**Kick-off: CF16 flange to 6 mm tube fitting**

Our laboratory customers run gas inlet, vent and sampling lines into ultra-high-vacuum chambers. They need a small adapter from a CF16 port to plain 6 mm tube, always open, with no valve. Fitters should connect a square-cut tube on site, without welding or flaring it, and be able to open the joint and remake it later.

**Fits**
- CF16 port to ISO 3669: six M4 socket screws on a 27 mm circle, heads 7 mm across and 4 mm high; flange at most 34 mm across and 7.0 to 7.5 mm thick.
- Copper gasket 21.3 mm outside, 16.2 mm inside, 2 mm thick. Knife edge on 18.3 mm.
- Annealed stainless tube, 6 mm outside, 1 mm wall.
- The flange screws must go in and out with the tube connected.

**Targets**
- At most 45 mm long from the sealing face, and 75 g.
- Passage nowhere narrower than the tube's 4 mm bore.
- Vacuum to 1e-9 mbar inside, room air outside; venting to ambient pressure.
- Helium leak at most 1e-9 mbar l/s.
- -196 to 300 °C, bake-out included.
- Dry nitrogen, argon, helium and air.
- 100 N sideways on the outer end, at room temperature, without permanent bending.
- 100 N pull on the tube without slip.
- Made up with ordinary metric open spanners, with no more than 100 N at 150 mm.

**Making it**
We need 2,000 a year. Our trade is precision machining, in batches. There is no budget for forging or heading tools. Our lathes can't profile a sloping flank inside a face recess, and our heat treatment can nitride but can't harden 300-series stainless steel.

# The design

## What the brief fixes, and the loads

The port fixes the flange face. The free choices are the tube joint, the link between joint and flange, and how both are made.

- **Spanner:** 100 N × 0.15 m = 15 N·m. On an 11.11 mm thread with a torque factor of 0.15, the thrust is 15 / (0.15 × 0.01111) = 9 kN. I expect about 12 N·m in use, still to be tested, but size for 15.
- **Side load:** 100 N at the outer end bends everything between there and the flange.
- **Air pressure:** on a 6 mm tube 1 bar gives under 3 N, so it decides nothing.

## Gripping a plain tube at 300 °C

| Option | Result |
|---|---|
| Rubber ring squeezed by a nut | Vacuum-grade rubber doesn't last at 300 °C, and helium passes through it |
| Metal gasket between two glands | Bakes well, but a gland must be welded to each tube |
| One ferrule | The same ring must be soft to seal and hard to bite, and it is twisted by the nut |
| Two ferrules | Soft front ring seals, hard back ring bites and takes the nut's twist |

Two ferrules win. The price is an extra small piece and a joint that depends on counted turns.

## Joining the tube end to the flange

| Option | Result |
|---|---|
| One piece from 35 mm bar | 33.4 mm of bar weighs about 255 g, most of it turned to chips |
| Separate body, welded at the flange's back | Easy to reach, but leaves a long crevice open to the vacuum |
| Separate body, pressed in and welded on the vacuum side | About 90 g of bar before cutting allowances; the seam closes the crevice |

I take the last. It needs a weld and a leak test on every unit.

The stub is 6.37 mm in a 6.35 mm reamed hole, H7/r6. The tight fit matters. Loose, the seam would take 100 N × 39.5 mm over a section modulus of 17.2 mm³, or 230 MPa, above the 205 MPa yield of annealed 304. Held by the hole, the stub peaks near the flange's back: 100 × 33.6 / 17.2 = 195 MPa. Annealed bar would leave almost no margin there, so the body is cold-drawn, with a yield of about 350 MPa. I estimate 90 MPa at the seam, still to be tested.

A groove 2 mm wide and 1 mm deep leaves a lip 0.83 mm thick round the hole. The stub's wall is 0.79 mm, so both edges melt together without filler.

## Passage and tube stop

The bore is 4.8 mm and the socket 6.1 mm. The step between them stops the tube, which rests on 0.6 mm of its 1 mm wall. A 5.5 mm bore would leave 0.25 mm to rest on and raise the stub's bending stress to about 300 MPa.

## Keeping the spanners off the weld

If the stub took 15 N·m, its shear stress would be 15,000 / 34.4 = 436 MPa, about twice what it can bear. So the body has its own 12 mm hexagon for a second spanner. It starts 10.8 mm behind the flange, 6.8 mm clear of the screw heads.

The nut is 14 mm across flats. Its corners are turned to 15.6 mm, so a screw head passes them with 2.2 mm to spare.

## One and a quarter turns

The thread is 7/16-20 UNF, so 1 1/4 turns past finger-tight move the nut 1.59 mm. There is no hard stop; the ferrules must use up that travel.

- The front ferrule has a 15° nose in the body's 20° cone, so its tip closes first. After 0.69 mm it fills the cone's mouth. The tip has then closed by 0.25 mm a side: 0.05 mm of clearance and 0.20 mm into the tube.
- The remaining 0.90 mm goes to the back ferrule. Its collar starts 1.00 mm from the front ferrule, so it doesn't land early.
- The nut's shoulder slopes 15° from square and matches the back ferrule's rear, pressing it inward as well as forward.

When pulled up, 5.0 mm of thread engages at full depth. Counting half the pitch cylinder, shear is 9,000 / (π × 10.3 × 5.0 / 2) = 111 MPa, against about 200 MPa for the cold-drawn bar. The lead angle is 2.2°, so friction holds the nut.

## Sealing on copper

The knife tips of two mating flanges lie 0.65 mm below their faces. That leaves 1.3 mm for a 2 mm gasket, so each edge sinks 0.35 mm. The 21.4 mm recess centres the gasket and traps the copper that the 20° flank pushes outward. Two slots, 0.5 mm deep, let helium in for leak testing and stay above the knife tip.

## Materials and making

Dry gases allow 304 throughout the welded part. At 2,000 a year everything comes from bar.

| Piece | Material | Process | What it asks of the shape |
|---|---|---|---|
| Flange | 304 | Turned, milled, knife edge ground last | Outer flank runs straight to the recess wall, since our lathe can't cut it |
| Body | 304, cold-drawn | Sawn from hexagon bar, turned from both ends | Stock 12 mm hexagon; a neck for thread run-out |
| Front ferrule | 316, soft | Turned | Flat land at the nose, no feather edge |
| Back ferrule | 17-4PH, nitrided | Turned, then hardened | Edge neither tumbled nor ground after hardening |
| Nut | 304, cold-drawn | Sawn from hexagon bar, turned, silvered inside | Chamfered mouth |

Silver keeps the stainless threads from seizing. We can't harden 316, so the back ferrule is 17-4PH, which can be nitrided.

Nothing is bought in. Gasket, screws and tube belong to the user.

## Order of assembly

1. Clean the pieces. Warm the flange to 250 °C, which opens its hole by about 0.025 mm.
2. Lay the weld lip on a flat anvil that clears the knife edge. Press the stub in from the back until it meets the anvil.
3. Weld from the vacuum side under argon, with the knife edge shielded.
4. Passivate, clean and leak-test.
5. Insert the front ferrule, then the back one, both nose first. Run the nut on finger-tight, cap and bag.

## Check against the brief

| Target | Verdict |
|---|---|
| CF16 fit | Met: 33.8 mm across, 7.3 mm thick, six 4.4 mm holes on 27 mm, knife edge on 18.3 mm |
| Screws out with tube connected | Met: 2.2 mm past the nut |
| 45 mm long | Met: 40.7 mm finger-tight, 39.2 mm made up |
| 75 g | Met: 7.7 cm³ × 7.9 g/cm³ = 61 g |
| 4 mm passage | Met in the adapter, 4.8 mm; missed in the swaged tube, which the front ferrule necks 0.2 mm a side to about 3.6 mm; the back ferrule's bite is still to be measured. Before release the buyer must accept the narrowing at both ferrules, or allow a gland welded to each tube; the model still has the two ferrules and no welded gland |
| 100 N sideways | Not shown: the stub's 195 MPa against 350 leaves out the press fit's own stress. At 0.02 mm that is 200,000 × 0.02 / 6.37 = 630 MPa of squeeze at the stub's bore, past yield. Before release the fit must be eased, or the bending of a yielded stub worked out; then to be tested, as the seam is an estimate |
| 100 N pull, and remaking the joint | To be tested |
| 100 N on a 150 mm spanner | To be tested; about 80 N expected |
| Vacuum, leak rate, -196 to 300 °C | To be tested |
| Dry gases | Met by 304 and 316; wet halogens are excluded |
| 2,000 a year, no forming tools | Bar work only; hours not costed |

**Weak spots**
- The swaging travel is geometry only. Tube joints must be made, cut open and pulled before release.
- 17-4PH shrinks less than the tube, so at -196 °C the grip loosens by about 6 µm on diameter. Cold leak tests must cover this.
- A fitter who miscounts the turns gets no warning from a stop. This stays open until a gauge is added for the gap between nut and body hexagon, about 3.4 mm when made up; the model has none yet.
- About 5 mm³ of gas sits round the tube in its socket and pumps out slowly past the tube's end. The vacuum test must show that 1e-9 mbar is still reached; if not, the socket needs a vent.
- A nicked knife edge or scored cone scraps the whole welded part.
- Bolt holes chamfered on both faces need two milling set-ups.

design.py (build123d, millimetres) builds the pieces and their assembly, and ends with product, the parts list, where each made piece names the folder of its shop programs. Its other words: bodies: what moves as one, the first standing still; joins: how the copies of a body hold; joints: a tree, each at 0 in the pose drawn; after: joints that move first; stops: copies that meet at the end of a range; order: each copy with the way it comes from, and how far; show: about six seconds of the product at work; stands: false if it is held, hung or bolted down; mounted: what a wall, door or bench holds; comes_out: pulls right out; part_of: the larger machine; yearly: how many are made in a year; spec: the ratings, loads, sizes and flows of such a product.

FILE: design.py
"""CF16 flange to 6 mm double-ferrule tube fitting, as sold: nut finger-tight, no tube."""
from math import radians, tan

from build123d import *


def run(d1, d2, angle):
    """Length of a cone from diameter d1 to d2, its side at this angle to the axis."""
    return abs(d2 - d1) / 2 / tan(radians(angle))


# Flange: CF16 to ISO 3669, fixed, for six M4 screws
FLANGE_D, FLANGE_T, FLANGE_CHAMFER = 33.8, 7.3, 0.6
BOLT_CIRCLE, BOLT_COUNT, BOLT_HOLE, BOLT_CHAMFER = 27, 6, 4.4, 0.15
RIM_GROOVE_R, RIM_GROOVE_DEPTH = 1.5, 0.2
STUB_HOLE, STUB_HOLE_CHAMFER = 6.35, 0.2  # reamed H7 for a 1/4 inch weld end
RECESS_D, RECESS_DEPTH = 21.4, 1.2  # takes the CF16 copper gasket
KNIFE_D, KNIFE_DEPTH = 18.3, 0.65
KNIFE_OUTER_ANGLE, KNIFE_INNER_ANGLE = 70, 20  # flanks, to the axis
WELD_LIP_D, WELD_GROOVE_W, WELD_GROOVE_DEPTH = 8, 2, 1  # the lip melts with the stub's wall
LEAK_SLOT_W, LEAK_SLOT_DEPTH = 1.5, 0.5  # lets helium reach the gasket
KNIFE_ROOT_DEPTH = KNIFE_DEPTH + run(KNIFE_D, RECESS_D, KNIFE_OUTER_ANGLE)
FLOOR_D = KNIFE_D - 2 * (RECESS_DEPTH - KNIFE_DEPTH) * tan(radians(KNIFE_INNER_ANGLE))

# Tube end: double-ferrule port for a tube of 6 mm, thread 7/16-20 UNF
TUBE_BORE = 6.1
THREAD_D, PITCH = 11.11, 1.27
PULL_UP = 1.25 * PITCH  # the nut's travel past finger-tight, which swages the ferrules on the tube
HEX_CHAMFER_ANGLE = 60

# Body: cold-drawn bar. The stub is tight in the flange, so that the hole bears side loads and spares the seam.
# 100 N across the nut's end: 195 MPa at the flange's back (yield 350), 90 at the annealed seam (205; 130 at bake-out).
# A second spanner on the hexagon must take the nut's 12 N m.
STUB_D, STUB_FREE = STUB_HOLE + 0.02, 10.8  # H7/r6
STUB_TIP_D, STUB_TIP_ANGLE = 6.2, 15  # lead-in, which melts into the seam
BODY_AF, BODY_CORNER_D, BODY_HEX_L = 12, 13.5, 5
NECK_D, NECK_L, NECK_FILLET = 9.3, 3, 0.4
PORT_L, PILOT_L = 10.3, 0.5  # hexagon to mouth, and the plain lead before the thread
BORE_D = 4.8
SOCKET_DEPTH = 7.9  # the tube stops on the step between bore and socket
MOUTH_D, CONE_ANGLE = 8, 20  # sealing cone
STUB_L = FLANGE_T - RECESS_DEPTH + STUB_FREE
STUB_TIP_L = run(STUB_TIP_D, STUB_D, STUB_TIP_ANGLE)
NECK_Z = STUB_L + BODY_HEX_L
BODY_L = NECK_Z + PORT_L
BODY_CHAMFER = run(BODY_AF, BODY_CORNER_D, HEX_CHAMFER_ANGLE)
THREAD_CHAMFER = run(NECK_D, THREAD_D, 45)
THREAD_FROM, THREAD_TO = NECK_Z + NECK_L, BODY_L - PILOT_L
CONE_L = run(TUBE_BORE, MOUTH_D, CONE_ANGLE)

# Ferrules: each nose is shallower than the cone it enters, so that its tip closes first
FRONT_D, FRONT_NOSE_D, FRONT_L, FRONT_ANGLE = 9, 6.6, 4.8, 15
SEAT_D, SEAT_ANGLE = 7.8, 45  # takes the back ferrule's nose
BACK_NOSE_D, BACK_L, BACK_ANGLE = 6.8, 2.5, 40
BACK_D = 9.6  # the collar centres the loose ferrule in the nut
LEAD_D, LEAD_ANGLE = 6.6, 30  # leads the tube into the back ferrule
SHANK_D, SHANK_L = 7.6, 1.5
DRIVE_ANGLE = 75  # back ferrule's rear and the nut's shoulder
FRONT_CONE_L = run(FRONT_NOSE_D, FRONT_D, FRONT_ANGLE)
SEAT_L = run(TUBE_BORE, SEAT_D, SEAT_ANGLE)
BACK_CONE_L = run(BACK_NOSE_D, SHANK_D, BACK_ANGLE)
BACK_RIM_Z = BACK_L - run(LEAD_D, BACK_D, DRIVE_ANGLE)
LEAD_L = run(TUBE_BORE, LEAD_D, LEAD_ANGLE)

# Nut: cold-drawn bar, as the body
NUT_AF, NUT_CORNER_D, NUT_L = 14, 15.6, 12.7
COLLAR_D, COLLAR_L, COLLAR_FILLET = 13.6, 2.8, 0.5
NUT_WALL, ENTRY_CHAMFER = 2.4, 0.5
NUT_BORE, NUT_THREAD_L, NUT_MOUTH_D = 9.8, 7.5, 11.5
NUT_CHAMFER = run(COLLAR_D, NUT_CORNER_D, HEX_CHAMFER_ANGLE)
SHOULDER_Z = NUT_L - NUT_WALL
CHAMBER_Z = SHOULDER_Z - run(TUBE_BORE, NUT_BORE, DRIVE_ANGLE)

# Places along the axis from the sealing face; at finger-tight each piece touches the one before
MOUTH_X = RECESS_DEPTH + BODY_L
FRONT_X = MOUTH_X - run(FRONT_NOSE_D, MOUTH_D, CONE_ANGLE)
BACK_X = FRONT_X + FRONT_L - run(BACK_NOSE_D, SEAT_D, SEAT_ANGLE)
NUT_X = BACK_X + BACK_L + run(TUBE_BORE, LEAD_D, DRIVE_ANGLE) - SHOULDER_Z
LENGTH = NUT_X + NUT_L
AXIS_Z = FLANGE_D / 2
BODY_CLOCK, NUT_CLOCK = 20, 26  # hexagon corners against the bolt holes
# Pull-up swages the tube: the front ferrule necks it 0.2 a side by the time that it fills the body's mouth;
# then the back ferrule bites and spreads the front one's rear, and its collar stops short of it
FRONT_TRAVEL = FRONT_X + run(FRONT_NOSE_D, MOUTH_D, FRONT_ANGLE) - MOUTH_X
COLLAR_GAP = BACK_X + SHANK_L - FRONT_X - FRONT_L
assert FRONT_TRAVEL + COLLAR_GAP > PULL_UP
# Pull-up finds thread in nut and body
assert MOUTH_X - NUT_X + PULL_UP < NUT_THREAD_L and NUT_X - PULL_UP > RECESS_DEPTH + THREAD_FROM


def half_section(points):
    """Sketch points of a turned outline, from (diameter, z) pairs."""
    return [(d / 2, z) for d, z in points]


def make_flange():
    """Sealing face on z = 0."""
    with BuildPart() as flange:
        with BuildSketch(Plane.XZ) as disc:
            Rectangle(FLANGE_D / 2, FLANGE_T, align=Align.MIN)
            chamfer(disc.vertices().group_by(Axis.X)[-1], FLANGE_CHAMFER)
            with Locations((FLANGE_D / 2 + RIM_GROOVE_R - RIM_GROOVE_DEPTH, FLANGE_T / 2)):
                Circle(RIM_GROOVE_R, mode=Mode.SUBTRACT)
        revolve(axis=Axis.Z)
        # Gasket recess with the knife edge
        with BuildSketch(Plane.XZ):
            Polygon(half_section([(0, 0), (RECESS_D, 0), (RECESS_D, KNIFE_ROOT_DEPTH), (KNIFE_D, KNIFE_DEPTH),
                                  (FLOOR_D, RECESS_DEPTH), (0, RECESS_DEPTH)]), align=None)
        revolve(axis=Axis.Z, mode=Mode.SUBTRACT)
        # Groove that leaves the weld lip
        with BuildSketch(Plane.XY.offset(RECESS_DEPTH)):
            Circle(WELD_LIP_D / 2 + WELD_GROOVE_W)
            Circle(WELD_LIP_D / 2, mode=Mode.SUBTRACT)
        extrude(amount=WELD_GROOVE_DEPTH, mode=Mode.SUBTRACT)
        # Two leak-test slots
        with BuildSketch():
            Rectangle(LEAK_SLOT_W, FLANGE_D)
        extrude(amount=LEAK_SLOT_DEPTH, mode=Mode.SUBTRACT)
        with Locations((0, 0, FLANGE_T)):
            CounterSinkHole(STUB_HOLE / 2, STUB_HOLE / 2 + STUB_HOLE_CHAMFER, counter_sink_angle=90)
        # Bolt holes, chamfered on both faces
        with PolarLocations(BOLT_CIRCLE / 2, BOLT_COUNT):
            Hole(BOLT_HOLE / 2)
        chamfer(flange.edges(Select.LAST).filter_by(GeomType.CIRCLE), BOLT_CHAMFER)
    return flange.part


def make_body():
    """Weld end on z = 0."""
    with BuildPart() as body:
        # Stub, hexagon blank, neck and thread
        with BuildSketch(Plane.XZ) as outside:
            Polygon(half_section([
                (0, 0), (STUB_TIP_D, 0), (STUB_D, STUB_TIP_L), (STUB_D, STUB_L),
                (BODY_AF, STUB_L), (BODY_CORNER_D, STUB_L + BODY_CHAMFER),
                (BODY_CORNER_D, NECK_Z - BODY_CHAMFER), (BODY_AF, NECK_Z),
                (NECK_D, NECK_Z), (NECK_D, THREAD_FROM),
                (THREAD_D, THREAD_FROM + THREAD_CHAMFER), (THREAD_D, THREAD_TO - THREAD_CHAMFER),
                (NECK_D, THREAD_TO), (NECK_D, BODY_L), (0, BODY_L)]), align=None)
            roots = half_section([(STUB_D, STUB_L), (NECK_D, NECK_Z)])
            fillet([outside.vertices().sort_by_distance(root)[0] for root in roots], NECK_FILLET)
        revolve(axis=Axis.Z)
        with BuildSketch():
            RegularPolygon(BODY_AF / 2, 6, major_radius=False)
        extrude(amount=BODY_L, mode=Mode.INTERSECT)
        # Passage, tube socket and sealing cone
        with Locations((0, 0, BODY_L)):
            Hole(BORE_D / 2)
            CounterSinkHole(TUBE_BORE / 2, MOUTH_D / 2, SOCKET_DEPTH, 2 * CONE_ANGLE)
    return body.part


def make_front_ferrule():
    """Nose on z = 0. It seals on the body's cone and on the tube."""
    with BuildPart() as ferrule:
        with BuildSketch(Plane.XZ):
            Polygon(half_section([(TUBE_BORE, 0), (FRONT_NOSE_D, 0), (FRONT_D, FRONT_CONE_L), (FRONT_D, FRONT_L),
                                  (SEAT_D, FRONT_L), (TUBE_BORE, FRONT_L - SEAT_L)]), align=None)
        revolve(axis=Axis.Z)
    return ferrule.part


def make_back_ferrule():
    """Nose on z = 0. It drives the front ferrule, then bites the tube."""
    with BuildPart() as ferrule:
        with BuildSketch(Plane.XZ):
            Polygon(half_section([(TUBE_BORE, 0), (BACK_NOSE_D, 0), (SHANK_D, BACK_CONE_L), (SHANK_D, SHANK_L),
                                  (BACK_D, SHANK_L), (BACK_D, BACK_RIM_Z), (LEAD_D, BACK_L),
                                  (TUBE_BORE, BACK_L - LEAD_L)]), align=None)
        revolve(axis=Axis.Z)
    return ferrule.part


def make_nut():
    """Threaded mouth on z = 0."""
    hex_l = NUT_L - COLLAR_L
    with BuildPart() as nut:
        # Hexagon blank and collar
        with BuildSketch(Plane.XZ) as outside:
            Polygon(half_section([(0, 0), (COLLAR_D, 0), (NUT_CORNER_D, NUT_CHAMFER), (NUT_CORNER_D, hex_l - NUT_CHAMFER),
                                  (COLLAR_D, hex_l), (COLLAR_D, NUT_L), (0, NUT_L)]), align=None)
            fillet(outside.vertices().sort_by_distance((COLLAR_D / 2, NUT_L))[0], COLLAR_FILLET)
        revolve(axis=Axis.Z)
        with BuildSketch():
            RegularPolygon(NUT_AF / 2, 6, major_radius=False)
        extrude(amount=NUT_L, mode=Mode.INTERSECT)
        # Thread, ferrule chamber and drive shoulder
        with BuildSketch(Plane.XZ):
            Polygon(half_section([(0, 0), (NUT_MOUTH_D, 0), (THREAD_D, run(THREAD_D, NUT_MOUTH_D, 45)),
                                  (THREAD_D, NUT_THREAD_L), (NUT_BORE, NUT_THREAD_L), (NUT_BORE, CHAMBER_Z),
                                  (TUBE_BORE, SHOULDER_Z), (0, SHOULDER_Z)]), align=None)
        revolve(axis=Axis.Z, mode=Mode.SUBTRACT)
        with Locations((0, 0, NUT_L)):
            CounterSinkHole(TUBE_BORE / 2, TUBE_BORE / 2 + ENTRY_CHAMFER, counter_sink_angle=90)
    return nut.part


def on_axis(x):
    return [x, 0, AXIS_Z]


def place(x, clock=0):
    return Plane.YZ.location * Location((0, AXIS_Z, x), clock)


if __name__ == "__main__":
    assembly = Compound(children=[
        place(0) * make_flange(),  # Flange-1
        place(RECESS_DEPTH, BODY_CLOCK) * make_body(),  # Body-1
        place(FRONT_X) * make_front_ferrule(),  # Front ferrule-1
        place(BACK_X) * make_back_ferrule(),  # Back ferrule-1
        place(NUT_X, NUT_CLOCK) * make_nut(),  # Nut-1
    ])

OUT = [1, 0, 0]
NUT_OFF, BACK_OUT, FRONT_OUT = 12 * 360, 4.5, 3
product = {
    "name": "CF16 flange to 6 mm tube fitting",
    "yearly": 2000,
    "pieces": {
        "Flange": {"folder": "flange", "material": "stainless steel 304", "finish": "stainless steel"},
        # Body and nut need 304 as cold-drawn bar (+C700); the grade alone is named
        "Body": {"folder": "body", "material": "stainless steel 304", "finish": "stainless steel",
                 "threads": [{"male": True, "d": THREAD_D, "pitch": PITCH, "from": [0, 0, THREAD_FROM], "to": [0, 0, THREAD_TO]}]},
        "Front ferrule": {"folder": "front_ferrule", "material": "stainless steel 316", "finish": "stainless steel"},
        "Back ferrule": {"folder": "back_ferrule", "material": "stainless steel 17-4PH", "finish": "stainless steel"},
        "Nut": {"folder": "nut", "material": "stainless steel 304", "finish": "stainless steel", "inside": "silver",
                "threads": [{"male": False, "d": THREAD_D, "pitch": PITCH, "from": [0, 0, 0], "to": [0, 0, NUT_THREAD_L]}]},
    },
    "bodies": {"frame": ["Flange-1", "Body-1"], "nut": ["Nut-1"],
               "back ferrule": ["Back ferrule-1"], "front ferrule": ["Front ferrule-1"]},
    # One TIG seam without filler seals on the vacuum side; the tight seat runs right up to it and leaves no pocket
    "joins": [["Body-1", "Flange-1", "press"], ["Body-1", "Flange-1", "weld"]],
    "joints": [
        {"name": "nut", "type": "screw", "on": "frame", "moves": "nut", "at": on_axis(NUT_X), "axis": OUT,
         "pitch": PITCH, "range": [0, NUT_OFF], "comes_out": True},
        # With the nut off the ferrules have no guide and are picked out by hand
        {"name": "back ferrule", "type": "slide", "on": "frame", "moves": "back ferrule", "at": on_axis(BACK_X), "axis": OUT,
         "range": [0, BACK_OUT], "comes_out": True, "after": {"nut": NUT_OFF}},
        {"name": "front ferrule", "type": "slide", "on": "frame", "moves": "front ferrule", "at": on_axis(FRONT_X), "axis": OUT,
         "range": [0, FRONT_OUT], "comes_out": True, "after": {"nut": NUT_OFF, "back ferrule": BACK_OUT}},
    ],
    # The contacts at finger-tight; they stop the fingers, not a spanner
    "stops": [{"joint": "nut", "at": 0, "between": ["Nut-1", "Back ferrule-1"]},
              {"joint": "back ferrule", "at": 0, "between": ["Back ferrule-1", "Front ferrule-1"]},
              {"joint": "front ferrule", "at": 0, "between": ["Front ferrule-1", "Body-1"]}],
    # The flange, warmed to 250 C against galling, lies with its weld lip on a flat anvil, which stops the stub flush.
    # The pair is welded, passivated and cleaned before the ferrules go in
    "order": [{"put": ["Flange-1"]},
              *[{"put": [copy], "from": OUT, "travel": 15} for copy in ("Body-1", "Front ferrule-1", "Back ferrule-1", "Nut-1")]],
    "show": [{"move": {"nut": NUT_OFF}, "seconds": 2.5},
             {"move": {"back ferrule": BACK_OUT, "front ferrule": FRONT_OUT}, "seconds": 0.8},
             {"move": {"back ferrule": 0, "front ferrule": 0}, "seconds": 0.8},
             {"move": {"nut": 0}, "seconds": 2.5}],
    "stands": False, "mounted": ["Flange-1"], "part_of": "vacuum chamber",
    "spec": {
        "mates": [["Flange-1", "CF16 flange", on_axis(0), [-1, 0, 0]], ["Nut-1", "6 mm double-ferrule port", on_axis(LENGTH), OUT]],
        "flows": [{"of": "nitrogen", "bar": 1, "in": on_axis(LENGTH - 1), "out": on_axis(RECESS_DEPTH + 1), "bore": BORE_D}],
        "loads": [{"in": "Body-1", "bar": 1}, {"on": "Nut-1", "newtons": 100, "way": [0, 0, -1], "at": on_axis(LENGTH)}],
        "vacuum": ["Flange-1", "Body-1", "Front ferrule-1"], "wetted": ["Flange-1", "Body-1", "Front ferrule-1"],
        "meets": ["N2", "Ar", "He"], "mbar": 1e-9, "bar": 1, "bake_c": 300, "range_c": [-196, 300],
        "size": [LENGTH, FLANGE_D, FLANGE_D], "grams": 60,
    },
}
